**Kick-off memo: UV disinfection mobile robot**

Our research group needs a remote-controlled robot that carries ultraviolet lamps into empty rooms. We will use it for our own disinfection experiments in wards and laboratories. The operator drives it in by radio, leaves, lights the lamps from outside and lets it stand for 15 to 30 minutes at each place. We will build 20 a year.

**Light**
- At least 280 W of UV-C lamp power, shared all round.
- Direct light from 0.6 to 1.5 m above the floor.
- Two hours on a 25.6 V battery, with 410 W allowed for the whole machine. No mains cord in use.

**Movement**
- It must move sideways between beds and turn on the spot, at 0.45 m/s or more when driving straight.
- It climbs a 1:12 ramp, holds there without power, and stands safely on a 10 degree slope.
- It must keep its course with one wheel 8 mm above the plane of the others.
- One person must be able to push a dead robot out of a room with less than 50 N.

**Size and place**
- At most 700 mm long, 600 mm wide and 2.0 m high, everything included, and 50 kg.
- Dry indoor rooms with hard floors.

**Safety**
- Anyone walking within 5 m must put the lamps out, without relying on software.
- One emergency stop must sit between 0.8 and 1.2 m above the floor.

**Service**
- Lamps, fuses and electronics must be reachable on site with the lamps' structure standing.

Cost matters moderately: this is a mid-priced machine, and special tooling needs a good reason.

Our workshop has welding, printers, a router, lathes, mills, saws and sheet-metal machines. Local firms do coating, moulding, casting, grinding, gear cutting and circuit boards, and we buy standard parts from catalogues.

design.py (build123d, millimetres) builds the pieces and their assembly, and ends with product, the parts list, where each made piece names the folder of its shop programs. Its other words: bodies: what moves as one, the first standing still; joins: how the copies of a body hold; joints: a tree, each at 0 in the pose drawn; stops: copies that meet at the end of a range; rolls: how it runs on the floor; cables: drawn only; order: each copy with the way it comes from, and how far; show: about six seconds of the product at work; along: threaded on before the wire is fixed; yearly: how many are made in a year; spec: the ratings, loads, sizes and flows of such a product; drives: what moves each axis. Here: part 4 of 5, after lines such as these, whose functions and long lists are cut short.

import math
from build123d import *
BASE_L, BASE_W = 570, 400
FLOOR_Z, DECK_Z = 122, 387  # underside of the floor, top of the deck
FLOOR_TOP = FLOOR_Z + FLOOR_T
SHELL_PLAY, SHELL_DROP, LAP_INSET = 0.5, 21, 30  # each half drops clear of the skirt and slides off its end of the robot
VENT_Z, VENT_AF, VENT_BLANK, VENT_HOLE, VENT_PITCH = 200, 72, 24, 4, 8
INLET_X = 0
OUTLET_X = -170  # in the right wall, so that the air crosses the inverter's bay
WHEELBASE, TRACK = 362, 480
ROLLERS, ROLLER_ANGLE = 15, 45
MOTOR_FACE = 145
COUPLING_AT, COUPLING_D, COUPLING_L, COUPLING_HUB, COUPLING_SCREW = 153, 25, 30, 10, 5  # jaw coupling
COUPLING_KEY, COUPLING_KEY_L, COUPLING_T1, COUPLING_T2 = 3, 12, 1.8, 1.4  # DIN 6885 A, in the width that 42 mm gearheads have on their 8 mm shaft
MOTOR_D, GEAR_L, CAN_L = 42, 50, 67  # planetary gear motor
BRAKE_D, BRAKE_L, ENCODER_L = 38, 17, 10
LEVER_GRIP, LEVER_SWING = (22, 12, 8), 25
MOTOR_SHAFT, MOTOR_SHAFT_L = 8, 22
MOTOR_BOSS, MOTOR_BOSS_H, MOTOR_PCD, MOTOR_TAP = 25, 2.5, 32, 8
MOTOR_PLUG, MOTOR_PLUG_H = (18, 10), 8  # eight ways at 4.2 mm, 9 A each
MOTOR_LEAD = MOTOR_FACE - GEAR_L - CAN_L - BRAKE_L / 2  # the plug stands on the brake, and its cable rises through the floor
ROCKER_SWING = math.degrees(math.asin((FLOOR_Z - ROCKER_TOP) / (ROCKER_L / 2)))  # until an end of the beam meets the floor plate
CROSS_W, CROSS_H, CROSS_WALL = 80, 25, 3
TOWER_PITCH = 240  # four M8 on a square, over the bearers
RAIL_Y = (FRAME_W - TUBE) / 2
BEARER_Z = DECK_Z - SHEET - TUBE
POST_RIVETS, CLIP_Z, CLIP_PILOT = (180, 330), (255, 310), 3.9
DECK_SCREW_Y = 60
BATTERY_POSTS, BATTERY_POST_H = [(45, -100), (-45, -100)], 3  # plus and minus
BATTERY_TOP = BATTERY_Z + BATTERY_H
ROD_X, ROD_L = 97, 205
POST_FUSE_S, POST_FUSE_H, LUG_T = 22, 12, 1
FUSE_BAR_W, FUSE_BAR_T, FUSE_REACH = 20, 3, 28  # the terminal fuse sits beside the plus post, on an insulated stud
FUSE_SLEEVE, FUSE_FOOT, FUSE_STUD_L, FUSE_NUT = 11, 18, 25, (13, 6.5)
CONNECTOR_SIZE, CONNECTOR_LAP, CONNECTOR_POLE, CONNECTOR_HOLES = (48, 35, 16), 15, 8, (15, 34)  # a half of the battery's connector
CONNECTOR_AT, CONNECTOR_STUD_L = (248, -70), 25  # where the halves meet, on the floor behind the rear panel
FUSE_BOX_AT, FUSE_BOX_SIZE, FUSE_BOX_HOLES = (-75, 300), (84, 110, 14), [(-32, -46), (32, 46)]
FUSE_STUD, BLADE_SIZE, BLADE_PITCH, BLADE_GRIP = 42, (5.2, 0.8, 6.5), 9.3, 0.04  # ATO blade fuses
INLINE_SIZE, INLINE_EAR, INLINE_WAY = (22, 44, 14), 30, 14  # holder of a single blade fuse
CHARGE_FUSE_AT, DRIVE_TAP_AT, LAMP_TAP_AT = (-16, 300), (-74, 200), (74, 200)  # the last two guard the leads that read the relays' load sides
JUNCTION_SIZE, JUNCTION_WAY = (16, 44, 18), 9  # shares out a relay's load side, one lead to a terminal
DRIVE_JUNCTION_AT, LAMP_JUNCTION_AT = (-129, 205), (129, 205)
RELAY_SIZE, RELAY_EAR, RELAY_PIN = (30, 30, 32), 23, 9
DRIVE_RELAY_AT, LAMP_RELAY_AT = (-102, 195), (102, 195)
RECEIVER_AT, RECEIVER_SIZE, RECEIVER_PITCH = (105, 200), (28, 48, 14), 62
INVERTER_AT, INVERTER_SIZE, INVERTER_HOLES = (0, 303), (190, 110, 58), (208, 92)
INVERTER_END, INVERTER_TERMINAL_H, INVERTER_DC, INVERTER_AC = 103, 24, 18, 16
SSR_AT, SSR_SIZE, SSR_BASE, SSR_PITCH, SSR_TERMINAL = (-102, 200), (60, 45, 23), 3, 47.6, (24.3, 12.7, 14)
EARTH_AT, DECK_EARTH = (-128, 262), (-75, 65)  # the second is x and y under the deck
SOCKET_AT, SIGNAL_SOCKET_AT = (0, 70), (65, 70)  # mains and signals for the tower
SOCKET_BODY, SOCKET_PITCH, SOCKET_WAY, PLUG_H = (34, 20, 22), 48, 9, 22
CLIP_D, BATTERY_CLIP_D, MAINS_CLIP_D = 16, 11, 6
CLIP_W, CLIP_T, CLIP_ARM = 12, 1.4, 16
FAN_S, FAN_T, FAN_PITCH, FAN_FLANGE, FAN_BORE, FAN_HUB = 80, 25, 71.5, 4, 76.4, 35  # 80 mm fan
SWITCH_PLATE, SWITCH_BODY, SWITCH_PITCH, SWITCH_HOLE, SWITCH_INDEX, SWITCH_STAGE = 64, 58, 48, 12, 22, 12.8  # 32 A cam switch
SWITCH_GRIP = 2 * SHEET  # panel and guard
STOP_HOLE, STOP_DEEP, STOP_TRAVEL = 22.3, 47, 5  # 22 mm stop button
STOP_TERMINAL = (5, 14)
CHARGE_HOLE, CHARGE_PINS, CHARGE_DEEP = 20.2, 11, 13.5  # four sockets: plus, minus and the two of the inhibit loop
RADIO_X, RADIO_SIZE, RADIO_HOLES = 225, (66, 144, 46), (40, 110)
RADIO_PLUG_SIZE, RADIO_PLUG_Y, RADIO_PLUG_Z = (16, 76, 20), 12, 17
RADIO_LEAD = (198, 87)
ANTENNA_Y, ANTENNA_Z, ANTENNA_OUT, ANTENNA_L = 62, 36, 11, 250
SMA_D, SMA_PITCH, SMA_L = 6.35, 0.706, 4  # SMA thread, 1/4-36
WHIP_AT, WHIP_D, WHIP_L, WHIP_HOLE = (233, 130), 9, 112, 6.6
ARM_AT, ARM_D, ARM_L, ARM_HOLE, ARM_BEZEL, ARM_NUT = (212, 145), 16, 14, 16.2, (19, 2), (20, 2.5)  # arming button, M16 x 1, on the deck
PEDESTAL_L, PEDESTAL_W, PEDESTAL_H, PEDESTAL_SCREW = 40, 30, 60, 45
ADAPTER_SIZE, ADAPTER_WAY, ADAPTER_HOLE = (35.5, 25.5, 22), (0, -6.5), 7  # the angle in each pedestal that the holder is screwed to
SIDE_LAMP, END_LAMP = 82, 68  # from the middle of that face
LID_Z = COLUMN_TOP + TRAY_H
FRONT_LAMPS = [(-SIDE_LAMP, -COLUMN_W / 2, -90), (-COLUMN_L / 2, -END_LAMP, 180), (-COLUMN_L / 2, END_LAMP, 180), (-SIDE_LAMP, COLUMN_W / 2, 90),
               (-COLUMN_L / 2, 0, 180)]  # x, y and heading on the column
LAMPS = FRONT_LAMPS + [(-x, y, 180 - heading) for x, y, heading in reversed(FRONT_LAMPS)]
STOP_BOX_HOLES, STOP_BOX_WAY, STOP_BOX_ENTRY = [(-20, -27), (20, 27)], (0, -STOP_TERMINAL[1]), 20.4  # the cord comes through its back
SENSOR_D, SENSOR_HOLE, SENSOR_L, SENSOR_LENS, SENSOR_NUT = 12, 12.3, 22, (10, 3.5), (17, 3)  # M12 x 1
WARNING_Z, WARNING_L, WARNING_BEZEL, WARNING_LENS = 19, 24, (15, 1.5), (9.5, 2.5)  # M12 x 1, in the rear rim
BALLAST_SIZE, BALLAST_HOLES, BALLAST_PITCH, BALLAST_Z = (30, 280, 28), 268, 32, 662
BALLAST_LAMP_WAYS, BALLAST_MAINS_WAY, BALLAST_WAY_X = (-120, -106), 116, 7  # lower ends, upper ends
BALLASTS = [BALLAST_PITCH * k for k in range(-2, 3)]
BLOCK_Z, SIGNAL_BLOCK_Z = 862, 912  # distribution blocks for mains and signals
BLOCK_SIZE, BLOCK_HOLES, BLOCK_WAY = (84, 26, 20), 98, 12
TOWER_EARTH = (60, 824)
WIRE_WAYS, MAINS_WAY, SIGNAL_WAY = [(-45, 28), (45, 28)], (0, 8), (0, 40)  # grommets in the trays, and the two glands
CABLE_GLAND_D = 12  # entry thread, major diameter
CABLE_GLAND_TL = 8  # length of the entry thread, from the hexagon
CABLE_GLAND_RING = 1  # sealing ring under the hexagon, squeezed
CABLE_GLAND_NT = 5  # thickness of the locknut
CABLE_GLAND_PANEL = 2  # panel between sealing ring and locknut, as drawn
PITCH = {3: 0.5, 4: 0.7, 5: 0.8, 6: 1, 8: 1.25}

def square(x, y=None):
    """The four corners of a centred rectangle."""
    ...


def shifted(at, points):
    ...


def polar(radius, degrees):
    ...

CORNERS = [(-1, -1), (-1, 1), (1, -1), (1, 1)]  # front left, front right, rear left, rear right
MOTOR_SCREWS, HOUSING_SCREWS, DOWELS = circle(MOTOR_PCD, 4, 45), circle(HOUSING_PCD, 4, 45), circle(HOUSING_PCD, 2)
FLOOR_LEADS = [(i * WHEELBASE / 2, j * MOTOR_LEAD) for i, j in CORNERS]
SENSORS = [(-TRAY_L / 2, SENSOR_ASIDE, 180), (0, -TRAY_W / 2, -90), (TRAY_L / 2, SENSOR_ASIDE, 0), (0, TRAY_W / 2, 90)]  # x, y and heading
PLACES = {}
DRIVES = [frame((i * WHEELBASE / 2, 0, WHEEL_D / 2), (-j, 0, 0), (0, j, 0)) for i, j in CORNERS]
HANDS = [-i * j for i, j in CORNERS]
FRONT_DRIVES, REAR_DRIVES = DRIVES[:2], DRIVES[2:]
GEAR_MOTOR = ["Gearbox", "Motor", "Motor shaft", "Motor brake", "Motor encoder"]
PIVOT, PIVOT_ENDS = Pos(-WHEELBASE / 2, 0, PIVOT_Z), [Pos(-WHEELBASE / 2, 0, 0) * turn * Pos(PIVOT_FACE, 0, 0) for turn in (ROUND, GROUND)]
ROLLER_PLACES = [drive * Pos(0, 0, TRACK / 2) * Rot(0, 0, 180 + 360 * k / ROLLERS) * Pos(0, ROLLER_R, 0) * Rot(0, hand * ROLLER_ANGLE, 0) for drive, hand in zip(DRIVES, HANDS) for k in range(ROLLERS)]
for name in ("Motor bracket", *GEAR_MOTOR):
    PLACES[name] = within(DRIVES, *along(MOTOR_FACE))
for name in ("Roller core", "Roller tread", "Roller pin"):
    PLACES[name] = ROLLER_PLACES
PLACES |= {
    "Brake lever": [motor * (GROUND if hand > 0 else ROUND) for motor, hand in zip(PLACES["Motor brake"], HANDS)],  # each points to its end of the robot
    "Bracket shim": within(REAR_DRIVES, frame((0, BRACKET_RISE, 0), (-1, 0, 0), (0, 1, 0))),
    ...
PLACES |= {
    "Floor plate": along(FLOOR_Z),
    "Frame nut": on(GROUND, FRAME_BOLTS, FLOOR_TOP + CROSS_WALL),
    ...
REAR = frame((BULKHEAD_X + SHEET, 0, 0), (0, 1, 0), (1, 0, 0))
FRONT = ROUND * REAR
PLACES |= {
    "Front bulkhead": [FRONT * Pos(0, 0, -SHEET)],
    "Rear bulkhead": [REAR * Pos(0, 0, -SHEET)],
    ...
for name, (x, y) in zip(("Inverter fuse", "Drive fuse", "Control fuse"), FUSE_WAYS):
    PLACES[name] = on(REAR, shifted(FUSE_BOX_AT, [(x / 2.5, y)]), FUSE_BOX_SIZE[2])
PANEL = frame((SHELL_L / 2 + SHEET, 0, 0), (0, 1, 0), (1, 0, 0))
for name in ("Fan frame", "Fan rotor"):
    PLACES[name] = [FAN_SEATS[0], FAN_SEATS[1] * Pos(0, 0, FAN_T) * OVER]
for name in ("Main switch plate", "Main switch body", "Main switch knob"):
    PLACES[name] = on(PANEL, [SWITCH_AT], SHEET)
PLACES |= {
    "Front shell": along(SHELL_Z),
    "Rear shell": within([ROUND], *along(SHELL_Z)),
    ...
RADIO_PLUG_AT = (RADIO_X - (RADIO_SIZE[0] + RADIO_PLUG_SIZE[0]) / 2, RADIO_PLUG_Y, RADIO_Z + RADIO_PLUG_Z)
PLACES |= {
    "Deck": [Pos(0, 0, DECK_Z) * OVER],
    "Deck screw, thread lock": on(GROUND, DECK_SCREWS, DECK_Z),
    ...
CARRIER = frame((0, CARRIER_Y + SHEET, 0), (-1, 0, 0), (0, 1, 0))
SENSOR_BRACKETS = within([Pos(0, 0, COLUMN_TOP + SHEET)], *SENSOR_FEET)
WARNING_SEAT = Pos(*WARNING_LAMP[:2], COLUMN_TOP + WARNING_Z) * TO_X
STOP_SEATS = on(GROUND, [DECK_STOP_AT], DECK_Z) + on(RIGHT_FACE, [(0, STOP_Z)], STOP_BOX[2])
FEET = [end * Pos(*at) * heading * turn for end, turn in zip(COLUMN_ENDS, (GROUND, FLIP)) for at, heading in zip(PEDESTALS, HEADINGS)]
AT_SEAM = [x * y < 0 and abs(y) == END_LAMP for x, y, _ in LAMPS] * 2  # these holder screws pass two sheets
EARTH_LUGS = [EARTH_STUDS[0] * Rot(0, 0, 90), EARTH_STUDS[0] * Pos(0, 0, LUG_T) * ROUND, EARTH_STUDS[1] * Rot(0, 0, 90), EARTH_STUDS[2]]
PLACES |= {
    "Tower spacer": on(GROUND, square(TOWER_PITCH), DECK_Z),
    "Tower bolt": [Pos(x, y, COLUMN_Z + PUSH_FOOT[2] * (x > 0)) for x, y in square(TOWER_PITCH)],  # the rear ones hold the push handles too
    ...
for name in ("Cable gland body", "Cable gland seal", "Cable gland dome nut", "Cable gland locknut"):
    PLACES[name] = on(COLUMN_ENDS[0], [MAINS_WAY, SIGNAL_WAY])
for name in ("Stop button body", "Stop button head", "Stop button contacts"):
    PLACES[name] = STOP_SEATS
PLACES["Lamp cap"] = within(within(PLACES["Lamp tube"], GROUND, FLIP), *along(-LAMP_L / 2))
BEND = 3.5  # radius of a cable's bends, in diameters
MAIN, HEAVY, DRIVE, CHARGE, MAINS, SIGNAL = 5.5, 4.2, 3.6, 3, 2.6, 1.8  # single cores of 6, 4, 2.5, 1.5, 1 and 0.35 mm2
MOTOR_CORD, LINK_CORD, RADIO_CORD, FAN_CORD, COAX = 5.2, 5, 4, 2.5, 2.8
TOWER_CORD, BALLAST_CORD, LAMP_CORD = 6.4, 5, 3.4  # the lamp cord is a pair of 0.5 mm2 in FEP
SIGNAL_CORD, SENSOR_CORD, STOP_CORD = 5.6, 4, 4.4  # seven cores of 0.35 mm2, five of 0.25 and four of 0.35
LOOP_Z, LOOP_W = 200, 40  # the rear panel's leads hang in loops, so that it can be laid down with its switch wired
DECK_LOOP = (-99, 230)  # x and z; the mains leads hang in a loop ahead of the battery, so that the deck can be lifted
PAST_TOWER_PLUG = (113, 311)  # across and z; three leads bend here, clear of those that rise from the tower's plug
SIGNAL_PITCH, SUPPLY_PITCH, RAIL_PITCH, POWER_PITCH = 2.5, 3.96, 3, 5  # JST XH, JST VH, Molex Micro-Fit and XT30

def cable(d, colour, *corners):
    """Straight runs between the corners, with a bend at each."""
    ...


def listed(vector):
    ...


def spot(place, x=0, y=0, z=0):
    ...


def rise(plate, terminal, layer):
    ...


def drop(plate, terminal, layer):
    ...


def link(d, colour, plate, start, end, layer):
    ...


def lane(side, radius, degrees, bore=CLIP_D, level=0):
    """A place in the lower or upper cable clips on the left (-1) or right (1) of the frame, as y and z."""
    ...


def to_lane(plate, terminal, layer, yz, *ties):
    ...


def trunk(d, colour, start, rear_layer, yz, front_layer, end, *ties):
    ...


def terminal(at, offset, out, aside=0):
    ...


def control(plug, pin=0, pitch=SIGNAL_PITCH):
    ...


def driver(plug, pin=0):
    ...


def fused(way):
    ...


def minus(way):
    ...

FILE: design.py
def relay(at, degrees):
    """The contact lies between the blades at 90 and 270 degrees, the coil between the other two."""
    return terminal(at, polar(RELAY_PIN, degrees), RELAY_SIZE[2] + 6)


def junction(at, way):
    return terminal(at, (0, (way - 1.5) * JUNCTION_WAY), JUNCTION_SIZE[2] - 2)


def inline_fuse(at, end):
    return terminal(at, (0, end * INLINE_WAY), INLINE_SIZE[2] + 4)


def receiver(end, pin=0):
    return terminal(RECEIVER_AT, (0, end * RECEIVER_SIZE[1] / 3), RECEIVER_SIZE[2] + 6, pin * SIGNAL_PITCH)


def inverter(end, z):
    return terminal(INVERTER_AT, (end * INVERTER_END, z), INVERTER_TERMINAL_H + 4)


def lamp_switch(end, side):
    """The solid state relay's mains terminals are the pair at its upper end (1), its control terminals the pair at its lower (-1)."""
    return terminal(SSR_AT, (side * SSR_TERMINAL[1], end * SSR_TERMINAL[0]), SSR_TERMINAL[2] + 4)


def from_lug(place, d, run):
    return [spot(place, 3 * d, 0, d / 2), spot(place, 3 * d + run, 0, d / 2)]


def switch_terminal(side, aside=0):
    """A terminal of the main switch's one used pole. That on the battery's side, 1, clamps a lead on each side of its screw."""
    return spot(PLACES["Main switch body"][0], side * (SWITCH_BODY / 2 - 4.5), SWITCH_BODY / 4 + aside, -SWITCH_GRIP - SWITCH_INDEX - SWITCH_STAGE / 2)


def pole(half, side):
    """Where a lead leaves a half of the battery's connector; plus is 1."""
    return spot(PLACES[half][0], CONNECTOR_SIZE[0] - CONNECTOR_LAP / 2, -side * CONNECTOR_POLE)


def battery_leads():
    """From the terminal fuse and the minus post, through their clip and down to the battery's plug."""
    leads = []
    for lug, post, side, colour, degrees in zip(PLACES["Battery lug"], BATTERY_POSTS, (1, -1), ("red", "black"), (90, 270)):
        (y, z), end = lane(-1, MAIN / 2, degrees, BATTERY_CLIP_D, 1), pole("Battery plug", side)
        start = from_lug(lug, 8, post[1] - y - 3 * 8)
        leads += [cable(MAIN, colour, *start, (BATTERY_POSTS[0][0] + 60, y, z), (end.X, y, z), (end.X, y, end.Z), end)]
    return leads


def switch_leads():
    """From the battery's socket to the main switch and the minus bus, and from the switch to the fuse box and to the charge fuse."""
    plus, negative = [pole("Battery socket", side) for side in (1, -1)]
    feed, tap, load = switch_terminal(1, MAIN / 2), switch_terminal(1, -HEAVY / 2), switch_terminal(-1)
    studs = [terminal(FUSE_BOX_AT, (0, k * FUSE_STUD), FUSE_BOX_SIZE[2] + 8) for k in (-1, 1)]
    back, outside, beside, aside, clear = load.X - LOOP_W, feed.Y + 60, tap.Y + 26, load.Y - 30, negative.Y + 36
    to_minus, to_plus, to_charge = drop(REAR, studs[1], 92), drop(REAR, studs[0], back - spot(REAR).X), drop(REAR, inline_fuse(CHARGE_FUSE_AT, 1), 66)
    return [cable(MAIN, "red", plus, (plus.X, outside, plus.Z), (feed.X, outside, feed.Z), feed),
            cable(MAIN, "red", load, (load.X, aside, load.Z), (load.X, aside, LOOP_Z), (back, aside, LOOP_Z), *to_plus),
            cable(HEAVY, "red", tap, (tap.X, beside, tap.Z), (tap.X, beside, LOOP_Z), (to_charge[0].X, beside, LOOP_Z), *to_charge),
            cable(MAIN, "black", negative, (negative.X, clear, negative.Z), (to_minus[0].X, clear, to_minus[0].Z), *to_minus)]


def motor_lead(drive, through_floor):
    plate = REAR if through_floor[0] > 0 else FRONT
    socket = driver("motor a" if through_floor[0] * through_floor[1] < 0 else "motor b")
    lead = cable(MOTOR_CORD, "black", spot(drive, 0, BRAKE_D / 2 + MOTOR_PLUG_H, MOTOR_LEAD), (*through_floor, FLOOR_TOP + CROSS_H), *drop(plate, socket, 40))
    if plate is FRONT:
        lead["through"][0][0] = "rocker"
    return lead


def panel_lead(d, colour, start, layer, end, back, low):
    x = spot(REAR, z=layer).X
    return cable(d, colour, *rise(REAR, start, layer), (x, end.Y, end.Z), (x, end.Y, low), (end.X - back, end.Y, low), (end.X - back, end.Y, end.Z), end)


def charge_lead(d, colour, start, layer, degrees):
    pin = spot(PLACES["Charge socket"][0], *polar(CHARGE_PINS / 2, degrees), -CHARGE_DEEP)
    return panel_lead(d, colour, start, layer, pin, 12 + 4 * (degrees == 90), LOOP_Z - 35 + 4 * (degrees == 90))


def fan_lead(plug, layer, yz, x):
    return cable(FAN_CORD, "black", *to_lane(REAR, control(plug), layer, yz), (x, *yz), (x, yz[0], VENT_Z + FAN_S / 2))


def tower_pin(pin):
    """The control board's tower plug stands upright, with pin 1 on top."""
    across, z, out = control("tower")
    return across, z + (4 - pin) * SIGNAL_PITCH, out


def to_signal_socket(yz, aside, lift):
    """From the signal clip under the top rail to the side of the signal socket."""
    x, y, under, entry = SIGNAL_SOCKET_AT[0] + aside, SIGNAL_SOCKET_AT[1], BEARER_Z - 16 + lift, DECK_Z - SOCKET_BODY[2] + SIGNAL_CORD
    return [(x + 22, *yz), (x, RAIL_Y - 8, under), (x, y + 44, under), (x, y + 22, entry), (x, y + SOCKET_BODY[1] / 2, entry)]


def signal_lead():
    yz = lane(1, 2.6, 270, BATTERY_CLIP_D, 1)
    return cable(SIGNAL_CORD, "grey", *to_lane(REAR, tower_pin(5.5), 48, yz), *to_signal_socket(yz, 0, 0))


def deck_stop_leads(side, pin, layer):
    """Each of the tower's two 24 V feeds passes a contact of the deck's stop button on its way from the control board, over the main switch and back."""
    feed, back = [spot(STOP_SEATS[0], -side * STOP_TERMINAL[0], end * STOP_TERMINAL[1], 1 - STOP_DEEP) for end in (-1, 1)]
    yz, turn = lane(1, 3, 90 + 30 * side, BATTERY_CLIP_D, 1), 90
    low, high = feed.Z - 23, back.Z - 13
    return [cable(SIGNAL, "yellow", *rise(REAR, tower_pin(pin), layer), (feed.X, turn, low), (feed.X, feed.Y, low), feed),
            cable(SIGNAL, "yellow", back, (back.X, back.Y, high), (back.X, turn, high), (back.X - 50, *yz), *to_signal_socket(yz, 7 * side, 4))]


def socket_lead(colour, to_clip, pin):
    """From the mains clip, through the loop, over the battery and up into the tower's socket."""
    (x, y), (_, outer, z), hang, over = SOCKET_AT, to_clip[-1], DECK_LOOP[0] + 4 * pin, BATTERY_TOP + 30 - 4 * pin
    loop = [(hang, outer, z), (hang, y + LOOP_W, z), (hang, y + LOOP_W, DECK_LOOP[1]), (hang, y, DECK_LOOP[1]), (hang, y, over)]
    return cable(MAINS, colour, *to_clip, *loop, (x + SOCKET_WAY * pin, y, over), (x + SOCKET_WAY * pin, y, DECK_Z - SOCKET_BODY[2]))


def deck_earth_lead():
    x, y, low = SOCKET_AT[0] - SOCKET_WAY, DECK_EARTH[1], DECK_Z - SOCKET_BODY[2] - 12
    return cable(MAINS, "green", *DECK_EARTH_IN, (x - 22, y, low), (x, y, low), (x, y, DECK_Z - SOCKET_BODY[2]))


def tower_cord():
    """It lies on the deck in a loop, so that the tower can be lifted before it is unplugged."""
    z, x, y = DECK_Z + TOWER_CORD / 2 + 0.8, BEND * TOWER_CORD + 0.6, -TOWER_PITCH / 2
    plug = (SOCKET_AT[0], SOCKET_AT[1] - SOCKET_BODY[1] / 2, DECK_Z + 8)
    loop = [(0, plug[1] - 12, plug[2]), (-x, MAINS_WAY[1] + 12, z), (-x, y, z), (x, y, z), (x, MAINS_WAY[1] - 50, z), (*MAINS_WAY, z)]
    return cable(TOWER_CORD, "black", plug, *loop, *drop(CARRIER, block(0, 1), MAINS_WAY[1] - spot(CARRIER).Y))


def signal_cord():
    """It too lies on the deck in a loop, and crosses itself on the way to its gland."""
    (x, y), z, wide = SIGNAL_SOCKET_AT, DECK_Z + SIGNAL_CORD / 2 + 0.8, 2 * BEND * SIGNAL_CORD + 1
    plug, far, above = (x, y - SOCKET_BODY[1] / 2, z + 1), -DECK_SCREW_Y - 30, z + SIGNAL_CORD + 1
    loop = [(x, far, z), (x + wide, far, z), (x + wide, SIGNAL_WAY[1], above), (*SIGNAL_WAY, above)]
    return cable(SIGNAL_CORD, "grey", plug, *loop, *drop(CARRIER, block(0, -1, SIGNAL_BLOCK_Z), SIGNAL_WAY[1] - spot(CARRIER).Y))


def stop_lead():
    start, end = rise(CARRIER, block(-2, 1, SIGNAL_BLOCK_Z), 50), spot(STOP_SEATS[1], *STOP_BOX_WAY, -STOP_DEEP)
    return cable(STOP_CORD, "yellow", *start, (end.X, start[1].Y, end.Z), end)


def behind(seat, length, run):
    """From the back of a sensor or of the warning lamp to the layer under the lid."""
    start, bend = spot(seat, z=-length), spot(seat, z=-length - run)
    inward = Vector(bend.X - start.X, bend.Y - start.Y).normalized()
    return [start, bend, Vector(bend.X, bend.Y, LID_Z - SENSOR_CORD) + inward * 26]


def sensor_leads():
    """Up the column to the right sensor, then on from unit to unit round the upper tray."""
    front, left, rear, right = [behind(seat, SENSOR_L, 6.5) for seat in PLACES["Presence sensor"]]
    chain = [right, front, left, behind(WARNING_SEAT, WARNING_L, 4), rear]
    start, (x, y) = rise(CARRIER, block(0, 1, SIGNAL_BLOCK_Z), 36), shifted(WIRE_WAYS[1], [(-9, 7)])[0]
    feed = cable(SENSOR_CORD, "grey", *start, (-12, y, start[1].Z + 80), (x, y, start[1].Z + 160), (x, y, right[-1].Z), *right[::-1])
    return [feed] + [cable(SENSOR_CORD, "grey", *a, *b[::-1]) for a, b in zip(chain, chain[1:])]


def block(i, j, z=BLOCK_Z):
    return terminal((0, z), (i * BLOCK_WAY, j * BLOCK_WAY / 2), BLOCK_SIZE[2] - 2)


def ballast(x, z):
    return -x, BALLAST_Z + z, BALLAST_SIZE[2] - 2

def lamp_lead(lamp, way, upper):
    """From a ballast's terminal along the column, through the hollow of a tray and along a pedestal to the holder."""
    group, foot = lamp // len(FRONT_LAMPS), FEET[lamp + upper * len(LAMPS)]
    outward = 2 * group - 1
    ways = sorted([x + k * BALLAST_WAY_X for x in BALLASTS for k in (-1, 1)], key=lambda x: -outward * x)
    start = rise(CARRIER, ballast(ways[way], BALLAST_LAMP_WAYS[upper]), 44)
    x, y = WIRE_WAYS[group][0] + outward * 5.5 * (2 - way), WIRE_WAYS[group][1]
    hollow = spot(foot, z=-(16.5, 12.5)[upper] - 3.6 * way)
    between_plugs = [(x, hollow.Y, hollow.Z)] * (hollow.Y > SOCKET_AT[1] and not upper)
    return cable(LAMP_CORD, "white", *start, (x, y, start[1].Z), (x, y, hollow.Z), *between_plugs, hollow, spot(foot, z=14), spot(foot, *ADAPTER_WAY, 34), spot(foot, *ADAPTER_WAY, PEDESTAL_H))


LEFT_LANES = [lane(-1, 4.6, 72 * k - 54) for k in range(5)]
RIGHT_LANES = [lane(1, 5.7, 45 * k - 45) for k in range(8)]
MAINS_LANES = [lane(1, 1.6, degrees, MAINS_CLIP_D, 1) for degrees in (90, 210, 330)]
EARTH_IN, EARTH_OUT, TOWER_EARTH_IN, DECK_EARTH_IN = [from_lug(place, 4, 14) for place in EARTH_LUGS]
RADIO_WAY, WHIP_WAY = drop(REAR, control("radio"), RADIO_LEAD[0] - spot(REAR).X), rise(REAR, receiver(-1), 94)
RADIO_OUT = Vector(RADIO_PLUG_AT) + Vector(0, RADIO_PLUG_SIZE[1] / 2, 0)
CABLES = [
    *battery_leads(),
    *switch_leads(),
    trunk(HEAVY, "red", fused(0), 34, LEFT_LANES[1], 74, relay(LAMP_RELAY_AT, 270)),
    link(HEAVY, "red", FRONT, relay(LAMP_RELAY_AT, 90), junction(LAMP_JUNCTION_AT, 0), 70),
    link(HEAVY, "red", FRONT, junction(LAMP_JUNCTION_AT, 3), inverter(1, -INVERTER_DC), 76),
    trunk(HEAVY, "black", minus(2), 34, LEFT_LANES[2], 66, inverter(1, INVERTER_DC)),
    link(DRIVE, "red", REAR, fused(1), relay(DRIVE_RELAY_AT, 90), 52),
    link(DRIVE, "red", REAR, relay(DRIVE_RELAY_AT, 270), junction(DRIVE_JUNCTION_AT, 0), 52),
    link(DRIVE, "red", REAR, junction(DRIVE_JUNCTION_AT, 1), driver("power", -0.5), 70),
    link(DRIVE, "black", REAR, minus(3), driver("power", 0.5), 60),
    trunk(DRIVE, "red", junction(DRIVE_JUNCTION_AT, 3), 44, LEFT_LANES[4], 38, driver("power", -0.5)),
    trunk(DRIVE, "black", minus(0), 32, LEFT_LANES[3], 34, driver("power", 0.5)),
    *[motor_lead(drive, hole) for drive, hole in zip(DRIVES, FLOOR_LEADS)],
    link(SIGNAL, "red", REAR, fused(2), control("power", -0.5, SUPPLY_PITCH), 34),
    link(SIGNAL, "black", REAR, minus(4), control("power", 0.5, SUPPLY_PITCH), 44),
    charge_lead(CHARGE, "red", inline_fuse(CHARGE_FUSE_AT, -1), 40, 180),
    charge_lead(CHARGE, "black", minus(1), 76, 0),
    charge_lead(SIGNAL, "violet", control("charger", 1), 72, 90),
    charge_lead(SIGNAL, "black", control("charger", 2), 62, 270),
    link(DRIVE, "red", REAR, junction(DRIVE_JUNCTION_AT, 2), inline_fuse(DRIVE_TAP_AT, 1), 60),
    link(SIGNAL, "brown", REAR, control("rails", -0.5, RAIL_PITCH), inline_fuse(DRIVE_TAP_AT, -1), 56),
    link(DRIVE, "red", FRONT, junction(LAMP_JUNCTION_AT, 2), inline_fuse(LAMP_TAP_AT, 1), 62),
    trunk(SIGNAL, "brown", control("rails", 0.5, RAIL_PITCH), 38, RIGHT_LANES[7], 68, inline_fuse(LAMP_TAP_AT, -1), PAST_TOWER_PLUG),
    link(LINK_CORD, "grey", REAR, control("rear link"), driver("link"), 36),
    trunk(LINK_CORD, "grey", control("front link"), 36, lane(1, 0, 0), 62, driver("link")),
    link(SIGNAL, "orange", REAR, control("relays", -2.5), relay(DRIVE_RELAY_AT, 180), 50),
    link(SIGNAL, "white", REAR, control("relays", -1.5), relay(DRIVE_RELAY_AT, 0), 46),
    trunk(SIGNAL, "orange", control("relays", -0.5), 54, RIGHT_LANES[3], 60, relay(LAMP_RELAY_AT, 0)),
    trunk(SIGNAL, "white", control("relays", 0.5), 58, RIGHT_LANES[2], 60, relay(LAMP_RELAY_AT, 180)),
    trunk(SIGNAL, "orange", control("relays", 1.5), 34, RIGHT_LANES[4], 38, lamp_switch(-1, 1), PAST_TOWER_PLUG),
    trunk(SIGNAL, "white", control("relays", 2.5), 32, RIGHT_LANES[1], 64, lamp_switch(-1, -1), PAST_TOWER_PLUG),
    signal_lead(),
    *deck_stop_leads(-1, 1, 76),
    *deck_stop_leads(1, 3, 70),
    cable(FAN_CORD, "black", *rise(REAR, control("charger", -0.5), ARM_AT[0] - spot(REAR).X), (*ARM_AT, control("charger")[1]), (*ARM_AT, DECK_Z - ARM_L)),
    signal_cord(),
    stop_lead(),
    *sensor_leads(),
    fan_lead("left fan", 68, LEFT_LANES[0], INLET_X),
    fan_lead("right fan", 40, RIGHT_LANES[0], OUTLET_X),
    *[link(SIGNAL, colour, REAR, control("receiver", pin), receiver(1, pin), 32) for pin, colour in zip((-1, 0, 1), ("black", "red", "white"))],
    cable(COAX, "black", *WHIP_WAY, (WHIP_WAY[1].X, WHIP_AT[1], WHIP_WAY[1].Z), (*WHIP_AT, CLIP_Z[0] + CLIP_ARM), (*WHIP_AT, DECK_Z - 12)),
    cable(RADIO_CORD, "black", RADIO_OUT, RADIO_OUT + Vector(0, 22, 0), (*RADIO_LEAD, RADIO_OUT.Z), *RADIO_WAY),
    link(MAINS, "brown", FRONT, inverter(-1, 0), lamp_switch(1, 1), 72),
    cable(MAINS, "green", *rise(FRONT, inverter(-1, -INVERTER_AC), 40), spot(FRONT, EARTH_AT[0], EARTH_IN[1].Z, 40), *EARTH_IN[::-1]),
    socket_lead("brown", to_lane(FRONT, lamp_switch(1, -1), 36, MAINS_LANES[2]), 1),
    socket_lead("green", [EARTH_OUT[0], *to_lane(FRONT, (-EARTH_OUT[1].Y, EARTH_AT[1], LUG_T + 2), 40, MAINS_LANES[0])], -1),
    socket_lead("blue", to_lane(FRONT, inverter(-1, INVERTER_AC), 38, MAINS_LANES[1]), 0),
    deck_earth_lead(),
    tower_cord(),
    cable(MAINS, "green", *rise(CARRIER, block(-2, 1), 36), spot(CARRIER, -TOWER_EARTH[0], TOWER_EARTH_IN[1].Z, 36), *TOWER_EARTH_IN[::-1]),
    *[link(BALLAST_CORD, "white", CARRIER, block(-x / BALLAST_PITCH, -1), ballast(x, BALLAST_MAINS_WAY), 50) for x in BALLASTS],
    *[lamp_lead(lamp, way, upper) for upper in (0, 1) for way, pair in enumerate(((4, 5), (1, 8), (2, 7), (0, 9), (3, 6))) for lamp in pair],
]

# Copies by name
COPIES = {piece: [f"{piece}-{k + 1}" for k in range(len(places))] for piece, places in PLACES.items()}
PLACE_OF = {copy: place for piece, places in PLACES.items() for copy, place in zip(COPIES[piece], places)}
X, Y, UP, DOWN = (1, 0, 0), (0, 1, 0), (0, 0, 1), (0, 0, -1)


def share(piece, k, of):
    """The k-th of so many equal lots of a piece's copies."""
    n = len(COPIES[piece]) // of
    return COPIES[piece][k * n:(k + 1) * n]


def first(*pieces):
    return [COPIES[piece][0] for piece in pieces]


def nth(k, *pieces):
    return [COPIES[piece][k] for piece in pieces]


def pointing(place, way=UP):
    return listed(spot(place, *way) - spot(place))


def put(copies, way=UP, travel=30):
    """Steps that bring copies in along an axis of their own; those that come the same way share a step."""
    steps = {}
    for copy in copies:
        steps.setdefault(tuple(pointing(PLACE_OF[copy], way)), []).append(copy)
    return [{"put": names, "from": list(side), "travel": travel} for side, names in steps.items()]


def steer(copies, *moves):
    """Steps that bring copies in by several moves in their own coordinates, listed from their place outward."""
    steps = {}
    for copy in copies:
        steps.setdefault(tuple(tuple(pointing(PLACE_OF[copy], move)) for move in moves), []).append(copy)
    return [{"put": names, "path": [list(move) for move in path]} for path, names in steps.items()]


def begin(*copies):
    return [{"put": list(copies)}]


def group(name, steps, side, travel):
    return [{"group": name, "steps": steps}, {"put": [f"@{name}"], "from": list(side), "travel": travel}]


def wheel_plates(k):
    hand = HANDS[k]
    return share("Left wheel plate" if hand < 0 else "Right wheel plate", HANDS[:k].count(hand), 2)


def drive_steps(k):
    def of(piece):
        return share(piece, k, len(DRIVES))

    outboard = pointing(DRIVES[k])
    rings, hubs, keys, set_screws = list(zip(of("Bearing inner ring"), of("Bearing outer ring"))), of("Coupling hub"), of("Coupling key"), of("Coupling screw, thread lock")
    axle = begin(*of("Stub axle")) + put(rings[0], UP, 65) + put(of("Bearing sleeve"), UP, 55) + put(rings[1], UP, 50)
    axle += put(of("Hub collar"), UP, 45) + put(of("Wheel key") + keys[1:], UP, 10)
    housing = (begin(*of("Bearing housing")) + put(of("Housing dowel"), DOWN, 15) + group(f"axle {k + 1}", axle, outboard, 50) + put(of("Bearing circlip"), UP, 40)
               + put(hubs[1:], UP, 40) + put(set_screws[1:], UP, 20) + put(of("Coupling spider"), DOWN, 30))
    drive = (begin(*of("Motor bracket")) + put(nth(k, *GEAR_MOTOR, "Brake lever"), DOWN, 100) + put(of("Motor screw, thread lock")) + put(keys[:1], UP, 10)
             + put(hubs[:1]) + put(set_screws[:1]) + group(f"housing {k + 1}", housing, outboard, 40) + put(of("Housing screw, thread lock"), UP, 20))
    if k < len(FRONT_DRIVES):
        return group(f"drive {k + 1}", drive, DOWN, 60) + put(share("Rocker nut", k, 2), UP, 60)
    return group(f"drive {k + 1}", drive + put(share("Bracket shim", k - 2, 2)), DOWN, 60) + put(share("Bracket bolt, thread lock", k - 2, 2))


def rocker_steps():
    steps = begin("Rocker beam-1") + put(["Rocker shaft-1"], UP, 130) + put(COPIES["Rocker stud"], DOWN, 20)
    for k, block in enumerate(COPIES["Pivot block"]):
        steps += group(f"pivot {k + 1}", begin(block) + put(nth(k, "Pivot bush"), UP, 15), pointing(PIVOT_ENDS[k], X), 20)
    return group("rocker", steps, DOWN, 40) + put(COPIES["Pivot bolt, thread lock"], UP, 45)


def fan_steps(k):
    steps = begin(COPIES["Fan bracket"][k]) + put(share("Fan stud", k, 2), DOWN, 15) + put(nth(k, "Fan frame", "Fan rotor"), (UP, DOWN)[k])
    for nut, corner in zip(share("Fan nut", k, 2), square(24)):  # into the open corners of the fan's frame
        steps += steer([nut], (0, 0, 7), (*corner, 0))
    return group(f"fan {k + 1}", steps, UP, 20) + put(share("Fan foot nut", k, 2), UP, 15)


def wheel_steps(k):
    steps = begin(COPIES["Wheel hub"][k]) + put(share("Hub dowel", k, len(DRIVES)), UP, 15) + put(wheel_plates(k), UP, 30) + put(share("Hub screw, thread lock", k, len(DRIVES)), UP, 15)
    for n in range(k * ROLLERS, (k + 1) * ROLLERS):
        core, tread, pin = nth(n, "Roller core", "Roller tread", "Roller pin")
        steps += group(f"roller {n + 1}", begin(core) + put([tread], UP, 45) + put([pin], UP, 45), pointing(ROLLER_PLACES[n], Y), 30) + put(share("Roller screw, thread lock", n, len(ROLLER_PLACES)), UP, 12)
    return group(f"wheel {k + 1}", steps, pointing(DRIVES[k]), 70) + put(nth(k, "Wheel washer")) + put(nth(k, "Wheel screw, thread lock"))


def earth_steps(k, lugs):
    return put(nth(k, "Earth stud"), DOWN, 15) + [step for lug in lugs for step in put([lug], UP, 15)] + put(nth(k, "Earth nut"), UP, 15)


def base_steps():
    screws, boards = COPIES["Board screw"], COPIES["Driver board"]
    welded = (begin(*COPIES["Cross member"]) + put(COPIES["Bottom rail"], (-1, 0, 0)) + put(COPIES["Frame post"]) + put(COPIES["Tower bearer"]) + put(COPIES["Top rail"], (-1, 0, 0))
              + put(COPIES["Bracket nut"] + COPIES["Frame nut"], UP, 10))
    floor = begin("Floor plate-1") + put(COPIES["Shell nut"] + COPIES["Pivot nut"], UP, 10) + put(COPIES["Fan foot stud"] + COPIES["Connector stud"], DOWN, 30)
    tray = begin("Battery tray-1") + put(COPIES["Tray stud"], DOWN) + put(COPIES["Battery pad"])
    front = (begin("Front bulkhead-1") + put(COPIES["Front unit nut"]) + put(COPIES["Front standoff"], DOWN) + earth_steps(0, COPIES["Earth lug"][:2])
             + put(first("Inverter", "Inverter terminals")) + put(first("Solid state relay", "Solid state relay terminals")) + put(first("Power relay", "Junction block", "Tap fuse holder") + boards[:1])
             + put(COPIES["Front unit screw"] + screws[:4], UP, 70) + put(first("Tap fuse")))
    rear = (begin("Rear bulkhead-1") + put(COPIES["Rear unit nut"]) + put(COPIES["Rear standoff"], DOWN) + put(first("Fuse box", "Fuse box terminals"))
            + put(first("Control board", "Receiver", "Charge fuse holder") + nth(1, "Power relay", "Junction block", "Tap fuse holder") + boards[1:]) + put(COPIES["Rear unit screw"] + screws[4:], UP, 45)
            + put(first("Inverter fuse", "Drive fuse", "Control fuse", "Charge fuse") + nth(1, "Tap fuse")))
    return (floor + group("frame", welded, UP, 30) + put(COPIES["Frame bolt, thread lock"]) + put(COPIES["Floor grommet"]) + group("battery tray", tray, UP, 270) + put(COPIES["Tray nut"])
            + put(["Battery socket-1"]) + put(COPIES["Connector nut"]) + fan_steps(0) + fan_steps(1) + rocker_steps()
            + [step for k in range(len(DRIVES)) for step in drive_steps(k)] + [step for k in range(len(DRIVES)) for step in wheel_steps(k)]
            + group("front bulkhead", front, pointing(FRONT), 170) + group("rear bulkhead", rear, pointing(REAR), 170) + put(COPIES["Bulkhead rivet"])
            + put(COPIES["Cable clip"] + first("Mains clip", "Battery clip", "Signal clip")) + put(COPIES["Clip screw"])
            + put(first("Battery") + COPIES["Battery post"], UP, 270) + put(COPIES["Battery bar"], UP, 50) + put(COPIES["Tie rod"], UP, 280) + put(COPIES["Tie rod nut"], UP, 45)
            + put(first("Fuse bar", "Fuse insulator", "Fuse stud"), UP, 45) + put(["Plus bolt-1"], UP, 60) + put(["Main fuse-1"], UP, 45) + put(COPIES["Battery lug"], UP, 45)
            + put(first("Fuse nut", "Minus bolt"), UP, 60) + put(["Terminal boot-1"], UP, 45))


def stop_steps(k):
    return put(nth(k, "Stop button body", "Stop button head")) + put(nth(k, "Stop button nut")) + put(nth(k, "Stop button contacts"), DOWN)


def deck_steps():
    plinth = begin("Radio plinth-1") + put(["Deck grommet-2"]) + put(["Radio-1"]) + put(COPIES["Radio screw"]) + put(COPIES["Radio antenna"], X) + put(["Radio plug-1"], (-1, 0, 0))
    deck = (begin("Deck-1") + put(COPIES["Socket nut"]) + put(COPIES["Plinth standoff"], DOWN) + put(["Deck grommet-1"]) + put(first("Tower socket", "Signal socket")) + put(COPIES["Socket screw"])
            + earth_steps(2, COPIES["Earth lug"][3:]) + group("radio", plinth, UP, 30) + put(COPIES["Plinth screw"]) + put(["Whip antenna-1"]) + put(["Whip nut-1"])
            + put(["Arming button-1"]) + put(["Arming button nut-1"]) + stop_steps(0))
    return group("deck", deck, UP, 60) + put(COPIES["Deck screw, thread lock"])


def shell_steps():
    """The halves go on under the finished tower, and come off the same way for service. The battery is plugged in last, once the panel is wired."""
    rear = begin("Rear shell-1") + put(COPIES["Panel nut"], UP, 10)
    panel = (begin("Rear panel-1") + put(["Main switch body-1"], DOWN) + put(["Switch guard-1"]) + put(first("Main switch plate", "Main switch knob"), UP, 45) + put(COPIES["Main switch screw"], UP, 45)
             + put(["Charge socket-1"], DOWN) + put(["Charge socket nut-1"]))
    wired, closed = group("rear panel", panel, X, 60)
    return ([{"group": "rear shell", "steps": rear}, {"put": ["@rear shell"], "path": [[0, 0, -SHELL_DROP], [BASE_L, 0, 0]]}] + steer(["Front shell-1"], (0, 0, -SHELL_DROP), (-BASE_L, 0, 0))
            + put(COPIES["Shell screw"], UP, 15) + [wired] + steer(["Battery plug-1"], (20, 0, 0), (0, 0, -60), (0, -80, 0)) + [closed] + put(COPIES["Panel screw"]))


def column_nuts(right):
    """The clinch nuts in one half of the column."""
    def in_right(lamp):
        x, y, _ = LAMPS[lamp % len(LAMPS)]
        return y > 0 if abs(x) == SIDE_LAMP else (x > 0) != AT_SEAM[lamp]

    return share("Flange nut", right, 2) + (COPIES["Hatch nut"] + COPIES["Stop box nut"]) * right + [nut for lamp, nut in enumerate(COPIES["Holder nut"]) if in_right(lamp) == right]


def holder_steps():
    steps = steer(COPIES["Lamp holder"], (80, 0, 0))
    for step in steps:
        step["put"] += [leaf for holder in step["put"] for leaf in share("Holder contact", COPIES["Lamp holder"].index(holder), len(FEET))]
    return steps


def sensor_steps(k):
    outer, inner = share("Sensor nut", k, len(SENSORS))
    steps = begin(COPIES["Sensor bracket"][k]) + put(share("Sensor bracket nut", k, len(SENSORS)), UP, 6) + put(nth(k, "Presence sensor")) + put([outer]) + put([inner], UP, 10)
    name = f"sensor {k + 1}"
    return [{"group": name, "steps": steps}, {"put": [f"@{name}"], "path": [pointing(SENSOR_BRACKETS[k], (-10, 0, 0)), [0, 0, 40]]}]


def tower_steps():
    stays, posts, grommets = COPIES["Stay screw, thread lock"], COPIES["Spacer post"], COPIES["Loom grommet"]
    carrier = (begin("Ballast carrier-1") + put(COPIES["Ballast nut"] + COPIES["Carrier foot nut"], UP, 10) + earth_steps(1, COPIES["Earth lug"][2:3])
               + put(COPIES["Stay stud"], DOWN, 15) + put(posts[:2], DOWN) + put(COPIES["Ballast"] + first("Distribution block", "Signal block")) + put(COPIES["Ballast screw"], UP, 45))
    halves = [begin(half) + put(column_nuts(right), UP, 6) for right, half in enumerate(first("Left column", "Right column"))]
    halves[1] += put(["Stop box grommet-1"]) + put(["Stop box base-1"]) + put(COPIES["Stop box screw"]) + group("stop box lid", begin("Stop box lid-1") + stop_steps(1), Y, 40)
    upper = begin("Upper tray-1") + put(grommets[2:]) + put(posts[2:]) + put(COPIES["Post screw, thread lock"][:4])
    upper += [step for k in range(len(SENSORS)) for step in sensor_steps(k)] + put(COPIES["Sensor bracket screw"]) + put(["Warning lamp-1"]) + put(["Rim nut-1"])
    glands = [step for k in (0, 1) for step in put(nth(k, "Cable gland body", "Cable gland seal", "Cable gland dome nut")) + put(nth(k, "Cable gland locknut"), DOWN, 45)]
    lid = begin("Top lid-1") + put(COPIES["Cover standoff"], DOWN)
    tower = (begin("Lower tray-1") + put(grommets[:2]) + glands
             + group("ballast carrier", carrier, UP, 30) + put(COPIES["Carrier screw"], UP, 45)
             + group("left column", halves[0], (0, -1, 0), 240) + group("right column", halves[1], Y, 240) + put(["Foot plate-1"], DOWN, 45) + put(COPIES["Foot screw"], UP, 45)
             + put(COPIES["Seam rivet"]) + put(stays)
             + group("upper tray", upper, UP, 30) + put(COPIES["Column screw"], UP, 45) + put(COPIES["Foot grommet"] + COPIES["Tray grommet"], UP, 10)
             + steer(COPIES["Holder pedestal"], (0, 0, 10), (80, 0, 0)) + steer(COPIES["Holder adapter"], (0, 0, 30), (80, 0, 0))
             + put(COPIES["Holder sleeve"], UP, 60) + put(COPIES["Holder screw"], UP, 60) + holder_steps() + steer(COPIES["Adapter screw"], (0, 0, 15), (80, 0, 0))
             + put(["Column hatch-1"]) + put(COPIES["Hatch screw"]) + group("top lid", lid, UP, 30) + put(COPIES["Post screw, thread lock"][4:]) + put(["Top cover-1"], DOWN) + put(COPIES["Cover screw"]))
    steps = put(first("Tower plug", "Signal plug")) + put(COPIES["Tower spacer"]) + group("tower", tower, UP, 50)
    for k in (0, 1):
        handle = begin(COPIES["Push handle"][k]) + put(nth(k, "Handle foot"), DOWN) + put(nth(k, "Handle screw, thread lock"))
        steps += group(f"push handle {k + 1}", handle, UP, 30)
    for bolt, (_, y) in zip(COPIES["Tower bolt"], square(TOWER_PITCH)):
        steps += steer([bolt], (0, 0, 65), (0, y, 0))
    for k, (tube, place) in enumerate(zip(COPIES["Lamp tube"], PLACES["Lamp tube"])):
        steps += [{"put": [tube] + share("Lamp cap", k, len(LAMPS)), "turn": {"at": listed(spot(place)), "axis": list(UP), "angle": 90}, "from": pointing(place, X), "travel": 60}]
    return steps


# Pieces
SHEET_ALLOY, BAR_ALLOY, SECTION_ALLOY = "aluminium 5052-H32", "aluminium 6061-T6", "aluminium 6063-T6"
SHELL_PAINT, TRAY_PAINT = "#c9cdd2 paint", "#2c3550 paint"
MADE = {
    (SHEET_ALLOY, "aluminium"): ["Left wheel plate", "Right wheel plate", "Bracket shim", "Floor plate", "Battery tray", "Front bulkhead", "Rear bulkhead", "Foot plate", "Ballast carrier", "Left column", "Right column",
                                 "Column hatch", "Holder adapter", "Fan bracket", "Sensor bracket"],
    (SHEET_ALLOY, SHELL_PAINT): ["Front shell", "Rear shell", "Rear panel", "Switch guard", "Top lid", "Top cover"],
    (SHEET_ALLOY, "white paint"): ["Deck", "Radio plinth"],
    (SHEET_ALLOY, TRAY_PAINT): ["Lower tray", "Upper tray"],
    (BAR_ALLOY, "aluminium"): ["Wheel hub", "Tower spacer", "Spacer post", "Pivot block", "Push handle"],
    (BAR_ALLOY, "black anodised aluminium"): ["Bearing housing"],
    (SECTION_ALLOY, "aluminium"): ["Cross member", "Bottom rail", "Frame post", "Tower bearer", "Top rail", "Battery bar", "Holder pedestal", "Holder sleeve"],
    ("structural steel S355", "black paint"): ["Motor bracket"],
    ("structural steel S355", "zinc steel"): ["Rocker beam", "Handle foot"],
    ("mild steel S235", "zinc steel"): ["Rocker shaft"],
    ("steel C45", "blackened steel"): ["Stub axle", "Bearing sleeve", "Hub collar", "Wheel washer"],
    ("stainless steel 303", "stainless steel"): ["Roller pin"],
    ("PA6", "#d8d4c8 plastic"): ["Roller core"],
    ("TPU", "dark grey rubber"): ["Roller tread"],
    ("rubber EPDM", "black rubber"): ["Battery pad"],
    ("FR4", "green plastic"): ["Driver board", "Control board"],
}
STANDARD = {
    "ISO7380 M3x8": ["Roller screw, thread lock", "Board screw", "Plinth screw", "Radio screw", "Cover screw", "Adapter screw"],
    "ISO7380 M4x10": ["Hub screw, thread lock", "Motor screw, thread lock", "Foot screw"],
    "ISO7380 M4x8": ["Front unit screw", "Rear unit screw", "Shell screw", "Panel screw", "Socket screw", "Column screw", "Carrier screw", "Ballast screw", "Hatch screw", "Stop box screw", "Sensor bracket screw"],
    "ISO7380 M4x16": ["Main switch screw"], "ISO7380 M4x45": ["Holder screw"], "ISO7380 M6x12": ["Deck screw, thread lock", "Stay screw, thread lock", "Post screw, thread lock", "Frame bolt, thread lock"], "ISO7380 M8x55": ["Tower bolt"],
    "ISO4762 M5x12": ["Wheel screw, thread lock", "Housing screw, thread lock"], "ISO4762 M6x20": ["Bracket bolt, thread lock"], "ISO4762 M6x40": ["Pivot bolt, thread lock"],
    "ISO4762 M8x20": ["Handle screw, thread lock"], "ISO4762 M8x16": ["Plus bolt"], "ISO4762 M8x12": ["Minus bolt"],
    "ISO4026 M4x6": ["Coupling screw, thread lock"], "TAPPING 4.8x13": ["Clip screw"], "ISO2338 4x12": ["Housing dowel"], "ISO2338 4x10": ["Hub dowel"], f"ROD M6x{ROD_L}": ["Tie rod"],
    "ISO10511 M4": ["Tray nut", "Earth nut", "Fan nut", "Fan foot nut", "Connector nut"], "ISO7040 M6": ["Tie rod nut", "Whip nut", "Rocker nut"],
    "CLINCH M4": ["Front unit nut", "Rear unit nut", "Shell nut", "Panel nut", "Socket nut", "Flange nut", "Holder nut", "Carrier foot nut", "Ballast nut", "Hatch nut", "Stop box nut", "Sensor bracket nut"],
    "CLINCH M6": ["Bracket nut", "Frame nut", "Pivot nut"], "STUD M6x16": ["Rocker stud"], "STUD M6x12": ["Stay stud"], f"STUD M4x{CONNECTOR_STUD_L}": ["Connector stud"],
    "STUD M4x12": ["Tray stud", "Earth stud", "Fan stud", "Fan foot stud"], "STANDOFF M3x10": ["Front standoff", "Rear standoff"], "STANDOFF M3x20": ["Plinth standoff", "Cover standoff"],
    "BEARING 6001": ["Bearing inner ring", "Bearing outer ring"],
}


def threads(d, points, start, end, male=False, pitch=None, plane=Plane.XY):
    return [{"male": male, "d": d, "pitch": pitch or PITCH[d], "from": listed(plane.from_local_coords((x, y, start))), "to": listed(plane.from_local_coords((x, y, end)))} for x, y in points]


def unit(name, piece, material, finish, grams, threaded=None):
    entry = {"bought": name, "material": material, "finish": finish, "grams": grams}
    return entry | ({"threads": threaded} if threaded else {}) | ({"flexible": True} if piece in FLEXIBLE else {}) | ({"set": True} if piece.endswith("rivet") else {})


AXIS = [(0, 0)]
FLEXIBLE = ["Bearing circlip", "Cable clip", "Battery clip", "Mains clip", "Signal clip", "Holder contact"]
UNITS = {  # piece, material, finish, grams and threads
    "planetary gear motor 42 mm, 24 V, 110 rpm, 2.7 N m, keyed shaft, with encoder and spring-applied brake 0.06 N m 3.5 W with latching hand release": [
        ("Gearbox", "steel and zinc", "steel", 350, threads(4, MOTOR_SCREWS, 0, -MOTOR_TAP)), ("Motor", "zinc steel", "black paint", 335), ("Motor shaft", "steel C45", "steel", 11.8),
        ("Motor brake", "steel", "zinc steel", 103), ("Brake lever", "steel", "red paint", 14), ("Motor encoder", "PA6", "black plastic", 12)],
    "jaw coupling D25 L30, steel hubs, bores 8 with 3 mm keyways, spider 98 Shore A, 9 N m rated, 18 peak": [
        ("Coupling hub", "steel", "blackened steel", 40, threads(4, [(0, COUPLING_SCREW)], COUPLING_D / 2, MOTOR_SHAFT / 2 + COUPLING_T2, plane=Plane.YZ)), ("Coupling spider", "TPU", "red plastic", 2)],
    "bore circlip DIN 472 28 x 1.2, groove 29.4 x 1.3": [("Bearing circlip", "spring steel", "blackened steel", 1.8)],
    "parallel key DIN6885 A 4 x 4 x 20, steel C45": [("Wheel key", "steel C45", "bright steel", 2.4)],
    "parallel key DIN6885 A 3 x 3 x 12, steel C45": [("Coupling key", "steel C45", "bright steel", 0.8)],
    "flanged plain bush 10 x 12 x 10, flange 18, plastic": [("Pivot bush", "filled pa6 with solid lubricant", "dark grey plastic", 0.7)],
    "blind rivet ISO15977 4 x 8, aluminium": [("Bulkhead rivet", "aluminium", "aluminium", 0.7), ("Seam rivet", "aluminium", "aluminium", 0.7)],
    "EPDM push-in grommet 8 x 12 x 16, groove 6": [("Foot grommet", "rubber EPDM", "black rubber", 1)],
    "EPDM push-in grommet 24 x 28 x 34, groove 6": [("Floor grommet", "rubber EPDM", "black rubber", 3)],
    "EPDM push-in grommet 8 x 12 x 16, groove 2": [("Tray grommet", "rubber EPDM", "black rubber", 1)],
    "EPDM push-in grommet 8 x 12 x 16, groove 1.5": [("Stop box grommet", "rubber EPDM", "black rubber", 1)],
    "EPDM push-in grommet 16 x 20 x 25, groove 2": [("Deck grommet", "rubber EPDM", "black rubber", 1.5)],
    "EPDM push-in grommet 32 x 40 x 48, groove 2": [("Loom grommet", "rubber EPDM", "black rubber", 6)],
    "nylon P-clip 16 mm, 12 wide, M5, black": [("Cable clip", "PA6", "black plastic", 1.6)],
    "nylon P-clip 11 mm, 12 wide, M5, black": [("Battery clip", "PA6", "black plastic", 1.3), ("Signal clip", "PA6", "black plastic", 1.3)],
    "nylon P-clip 6 mm, 12 wide, M5, black": [("Mains clip", "PA6", "black plastic", 1)],
    "cable gland M12 x 1.5, cable 3.5 to 7 mm, nylon, IP68": [
        ("Cable gland body", "PA6", "light grey plastic", 2, threads(CABLE_GLAND_D, AXIS, CABLE_GLAND_RING, CABLE_GLAND_RING - CABLE_GLAND_TL, True, 1.5)),
        ("Cable gland seal", "rubber", "black rubber", 0.6), ("Cable gland dome nut", "PA6", "light grey plastic", 1.3),
        ("Cable gland locknut", "PA6", "light grey plastic", 1, threads(CABLE_GLAND_D, AXIS, -CABLE_GLAND_PANEL, -CABLE_GLAND_PANEL - CABLE_GLAND_NT, False, 1.5))],
    "LiFePO4 battery 25.6 V 40 Ah, with 50 A BMS protection and thermistor, two carrying handles": [
        ("Battery", "ABS", "black plastic", 9940), ("Battery post", "brass", "brass", 30, threads(8, AXIS, BATTERY_POST_H, BATTERY_POST_H - 14))],
    "battery terminal fuse 40 A 58 V": [("Main fuse", "ceramic", "green plastic", 20)],
    "terminal fuse holder with insulated M8 stud": [
        ("Fuse bar", "copper, tinned", "tin", 20), ("Fuse insulator", "PA6-GF30 V0", "black plastic", 2),
        ("Fuse stud", "stainless steel 304", "stainless steel", 12, threads(8, AXIS, FUSE_BAR_T + POST_FUSE_H - 1, FUSE_STUD_L, True)),
        ("Fuse nut", "stainless steel 304", "stainless steel", 5, threads(8, AXIS, 0, FUSE_NUT[1]))],
    "insulating boot for a battery terminal": [("Terminal boot", "TPE", "red rubber", 12)],
    "battery connector, 2 poles, 50 A 600 V, keyed, with shrouded sprung contacts for 6 mm2": [("Battery socket", "PC", "red plastic", 32), ("Battery plug", "PC", "red plastic", 32)],
    "crimp ring terminal M8, 6 mm2": [("Battery lug", "copper, tinned", "tin", 6)],
    "crimp ring terminal M4, 1 mm2, for the earth wire": [("Earth lug", "copper, tinned", "tin", 0.8)],
    "blade fuse box, 4 ways with negative bus, 32 V 100 A": [("Fuse box", "PA6", "black plastic", 110), ("Fuse box terminals", "brass", "nickel", 28)],
    "blade fuse ATO 25 A 32 V": [("Inverter fuse", "PA6", "white plastic", 1.4)],
    "blade fuse ATO 20 A 32 V": [("Drive fuse", "PA6", "yellow plastic", 1.4)],
    "blade fuse ATO 3 A 32 V": [("Control fuse", "PA6", "violet plastic", 1.4)],
    "blade fuse ATO 10 A 32 V": [("Charge fuse", "PA6", "red plastic", 1.4)],
    "blade fuse ATO 2 A 32 V": [("Tap fuse", "PA6", "grey plastic", 1.4)],
    "single blade fuse holder, screw terminals, 32 V 30 A": [("Charge fuse holder", "PA6", "black plastic", 18), ("Tap fuse holder", "PA6", "black plastic", 18)],
    "terminal block, 1 pole, 4 bridged ways to 6 mm2, 41 A": [("Junction block", "PA6", "red plastic", 24)],
    "power relay 40 A, coil 24 V 1.8 W, with insulated receptacles": [("Power relay", "PA6", "black plastic", 45)],
    "sine inverter 24 V to 230 V 600 W, 90 % efficient, with overload and earth-leakage cut-out": [("Inverter", "aluminium", "#2a4f8f paint", 1150), ("Inverter terminals", "brass", "nickel", 12)],
    "solid state relay 10 A, 24 to 380 V AC, control 3 to 32 V DC": [("Solid state relay", "PBT", "black plastic", 95), ("Solid state relay terminals", "brass", "nickel", 8)],
    "remote control receiver 2.4 GHz, 5 V, serial output, SMA socket": [("Receiver", "ABS", "black plastic", 25)],
    "axial fan with brushless motor, 80 mm, 24 V 2 W, 64 m3/h": [("Fan frame", "PBT-GF30", "black plastic", 43.5), ("Fan rotor", "PBT-GF30", "dark grey plastic", 30)],
    "main switch, rotary cam type with detents, off and on, 32 A": [
        ("Main switch plate", "ABS", "grey plastic", 20), ("Main switch body", "PA6", "black plastic", 165, threads(4, square(SWITCH_PITCH), -SWITCH_GRIP, -SWITCH_GRIP - 12)), ("Main switch knob", "PA6", "black plastic", 16)],
    "emergency stop switch for a 22 mm hole, latching mushroom head, UV-stable, 2 NC contacts 6 A": [
        ("Stop button body", "PA6", "yellow plastic", 14, threads(22, AXIS, -13, -0.5, True, 1.5)), ("Stop button head", "PA6", "red plastic", 14),
        ("Stop button nut", "PA6", "grey plastic", 4, threads(22, AXIS, 0, 6, False, 1.5)), ("Stop button contacts", "PA6", "grey plastic", 28)],
    "push button box 68 x 68 x 53, die-cast aluminium, one 22 mm hole, rear entry, lid with four captive screws": [
        ("Stop box base", "aluminium", "grey paint", 75), ("Stop box lid", "aluminium", "yellow paint", 75)],
    "circular panel socket M20, 4 recessed female contacts, 15 A": [
        ("Charge socket", "zinc alloy", "nickel", 22, threads(20, AXIS, 0, 13, True, 1)), ("Charge socket nut", "brass", "nickel", 2.4, threads(20, AXIS, 0, 2, False, 1))],
    "locking mains connector, 3 poles, 250 V 10 A, panel socket with insulated push-on tabs and angled plug": [("Tower socket", "PA6", "black plastic", 16), ("Tower plug", "PA6", "black plastic", 18)],
    "locking signal connector, 7 poles, 60 V 3 A, panel socket and angled plug": [("Signal socket", "PA6", "grey plastic", 16), ("Signal plug", "PA6", "grey plastic", 18)],
    "PIR presence sensor, M12 x 1, black lens, 100 degrees, 7 m, 12 to 30 V, contact 0.5 A that opens on motion": [
        ("Presence sensor", "PBT", "black plastic", 6, threads(SENSOR_D, AXIS, -SENSOR_L, 0, True, 1))],
    "piezo push button, M16 x 1, stainless steel, 24 V 0.1 A, closes briefly when pressed, with nut": [
        ("Arming button", "stainless steel", "stainless steel", 15, threads(ARM_D, AXIS, -ARM_L, -0.5, True, 1)), ("Arming button nut", "brass", "nickel", 3, threads(ARM_D, AXIS, 0, ARM_NUT[1], False, 1))],
    "flashing LED panel lamp, M12 x 1, red, 24 V 0.5 W": [("Warning lamp", "PC", "red plastic", 5, threads(SENSOR_D, AXIS, -WARNING_L, -0.5, True, 1))],

    "panel nut M12 x 1": [(nut, "brass", "nickel", 3.5, threads(SENSOR_D, AXIS, 0, SENSOR_NUT[1], False, 1)) for nut in ("Rim nut", "Sensor nut")],
    "industrial wireless router 2.4 and 5 GHz, 9 to 36 V 5 W, RS-232 port, with its plug": [
        ("Radio", "aluminium", "black paint", 380, threads(3, square(*RADIO_HOLES), 0, 8)
         + threads(SMA_D, [(-ANTENNA_Y, ANTENNA_Z), (ANTENNA_Y, ANTENNA_Z)], 0, SMA_L, True, SMA_PITCH, Plane.YZ.offset(RADIO_SIZE[0] / 2))), ("Radio plug", "PA6", "black plastic", 25)],
    "swivel antenna 2.4 and 5 GHz, 8 dBi, SMA plug": [("Radio antenna", "TPE", "black plastic", 28, threads(SMA_D, AXIS, 0, SMA_L, False, SMA_PITCH, Plane.YZ.offset(-ANTENNA_OUT)))],
    "whip antenna 2.4 GHz, M6 panel stud, with coaxial lead": [("Whip antenna", "TPE", "black plastic", 16, threads(6, AXIS, -12, 0, True))],
    "UV-C germicidal fluorescent lamp T8 36 W, 1199 mm, G13 caps": [("Lamp tube", "quartz glass", "#bfe9ff glass", 165), ("Lamp cap", "aluminium", "aluminium", 8)],
    "G13 rotary lamp holder 500 V 2 A, flat back with two M3 fixing holes, push-in terminals, UV-stable": [
        ("Lamp holder", "PBT", "light grey plastic", 10), ("Holder contact", "phosphor bronze", "brass", 0.7)],
    "electronic ballast 230 V, programmed start with cathode preheat, U-OUT 330 V, for two T8 tubes": [("Ballast", "galvanised steel", "white paint", 220)],
    "mains distribution block, 3 poles, 10 ways, 250 V 16 A": [("Distribution block", "PA6", "grey plastic", 45)],
    "terminal block, 10 ways, 60 V 6 A": [("Signal block", "PA6", "orange plastic", 45)],
}
PIECES = {piece: {"folder": piece.lower().replace(" ", "_"), "material": material, "finish": finish} for (material, finish), pieces in MADE.items() for piece in pieces}
PIECES |= {piece: {"bought": name} | ({"finish": "stainless steel"} if name.startswith("ISO7380") else {}) for name, pieces in STANDARD.items() for piece in pieces}
PIECES |= {part[0]: unit(name, *part) for name, parts in UNITS.items() for part in parts}

# What moves
WHEELS = ["front left wheel", "front right wheel", "rear left wheel", "rear right wheel"]
TURNING = ["Motor shaft", "Coupling hub", "Coupling spider", "Coupling key", "Coupling screw, thread lock", "Stub axle", "Bearing inner ring", "Bearing sleeve", "Hub collar", "Wheel key", "Wheel hub", "Hub dowel",
           "Wheel washer", "Wheel screw, thread lock", "Hub screw, thread lock", "Roller pin", "Roller screw, thread lock"]
ROCKING = ["Motor bracket", "Gearbox", "Motor", "Motor brake", "Motor encoder", "Motor screw, thread lock", "Bearing housing", "Housing dowel", "Housing screw, thread lock", "Bearing outer ring", "Bearing circlip"]
BODIES, JOINTS = {"chassis": []}, []


def joint(name, kind, parent, copies, place, axis, **words):
    BODIES[name] = copies
    JOINTS.append({"name": name, "type": kind, "on": parent, "moves": name, "at": listed(spot(place)), "axis": list(axis), **words})


ROCKER_RANGE = [-round(ROCKER_SWING, 2), round(ROCKER_SWING, 2)]
joint("rocker", "hinge", "chassis", first("Rocker beam", "Rocker shaft") + COPIES["Rocker stud"] + COPIES["Rocker nut"] + [copy for piece in ROCKING for copy in share(piece, 0, 2)],
      PIVOT, X, range=ROCKER_RANGE, holds_by="load")  # the floor sets it
for k, wheel in enumerate(WHEELS):
    joint(wheel, "hinge", "rocker" if k < len(FRONT_DRIVES) else "chassis", wheel_plates(k) + [copy for piece in TURNING for copy in share(piece, k, len(WHEELS))], DRIVES[k] * Pos(0, 0, TRACK / 2), Y)
for n, place in enumerate(ROLLER_PLACES):
    joint(f"roller {n + 1}", "hinge", WHEELS[n // ROLLERS], nth(n, "Roller core", "Roller tread"), place, pointing(place))
for k, fan in enumerate(("left fan", "right fan")):
    joint(fan, "hinge", "chassis", nth(k, "Fan rotor"), PLACES["Fan rotor"][k], Y)
for k, (wheel, (end, _)) in enumerate(zip(WHEELS, CORNERS)):  # braked at 0
    joint(wheel.replace("wheel", "brake release"), "hinge", "rocker" if k < len(FRONT_DRIVES) else "chassis", nth(k, "Brake lever"), DRIVES[k] * Pos(0, 0, MOTOR_FACE - GEAR_L - CAN_L), (0, end, 0),
          range=[0, LEVER_SWING], holds_by=nth(k, "Brake lever", "Motor brake"))
for k, stop in enumerate(("deck stop button", "column stop button")):
    joint(stop, "slide", "chassis", nth(k, "Stop button head"), STOP_SEATS[k], pointing(STOP_SEATS[k], DOWN), range=[0, STOP_TRAVEL], holds_by=nth(k, "Stop button head", "Stop button body"))
joint("main switch", "hinge", "chassis", ["Main switch knob-1"], PLACES["Main switch knob"][0], pointing(PANEL), range=[0, 60], holds_by=first("Main switch knob", "Main switch plate"))  # on at 0, off at 60


def joined(kind, copies, *hosts):
    """Equal lots of the copies, each joined to its host."""
    return [[copy, hosts[k * len(hosts) // len(copies)], kind] for k, copy in enumerate(copies)]


BULKHEADS, FRAME_POST = first("Front bulkhead", "Rear bulkhead"), COPIES["Frame post"]
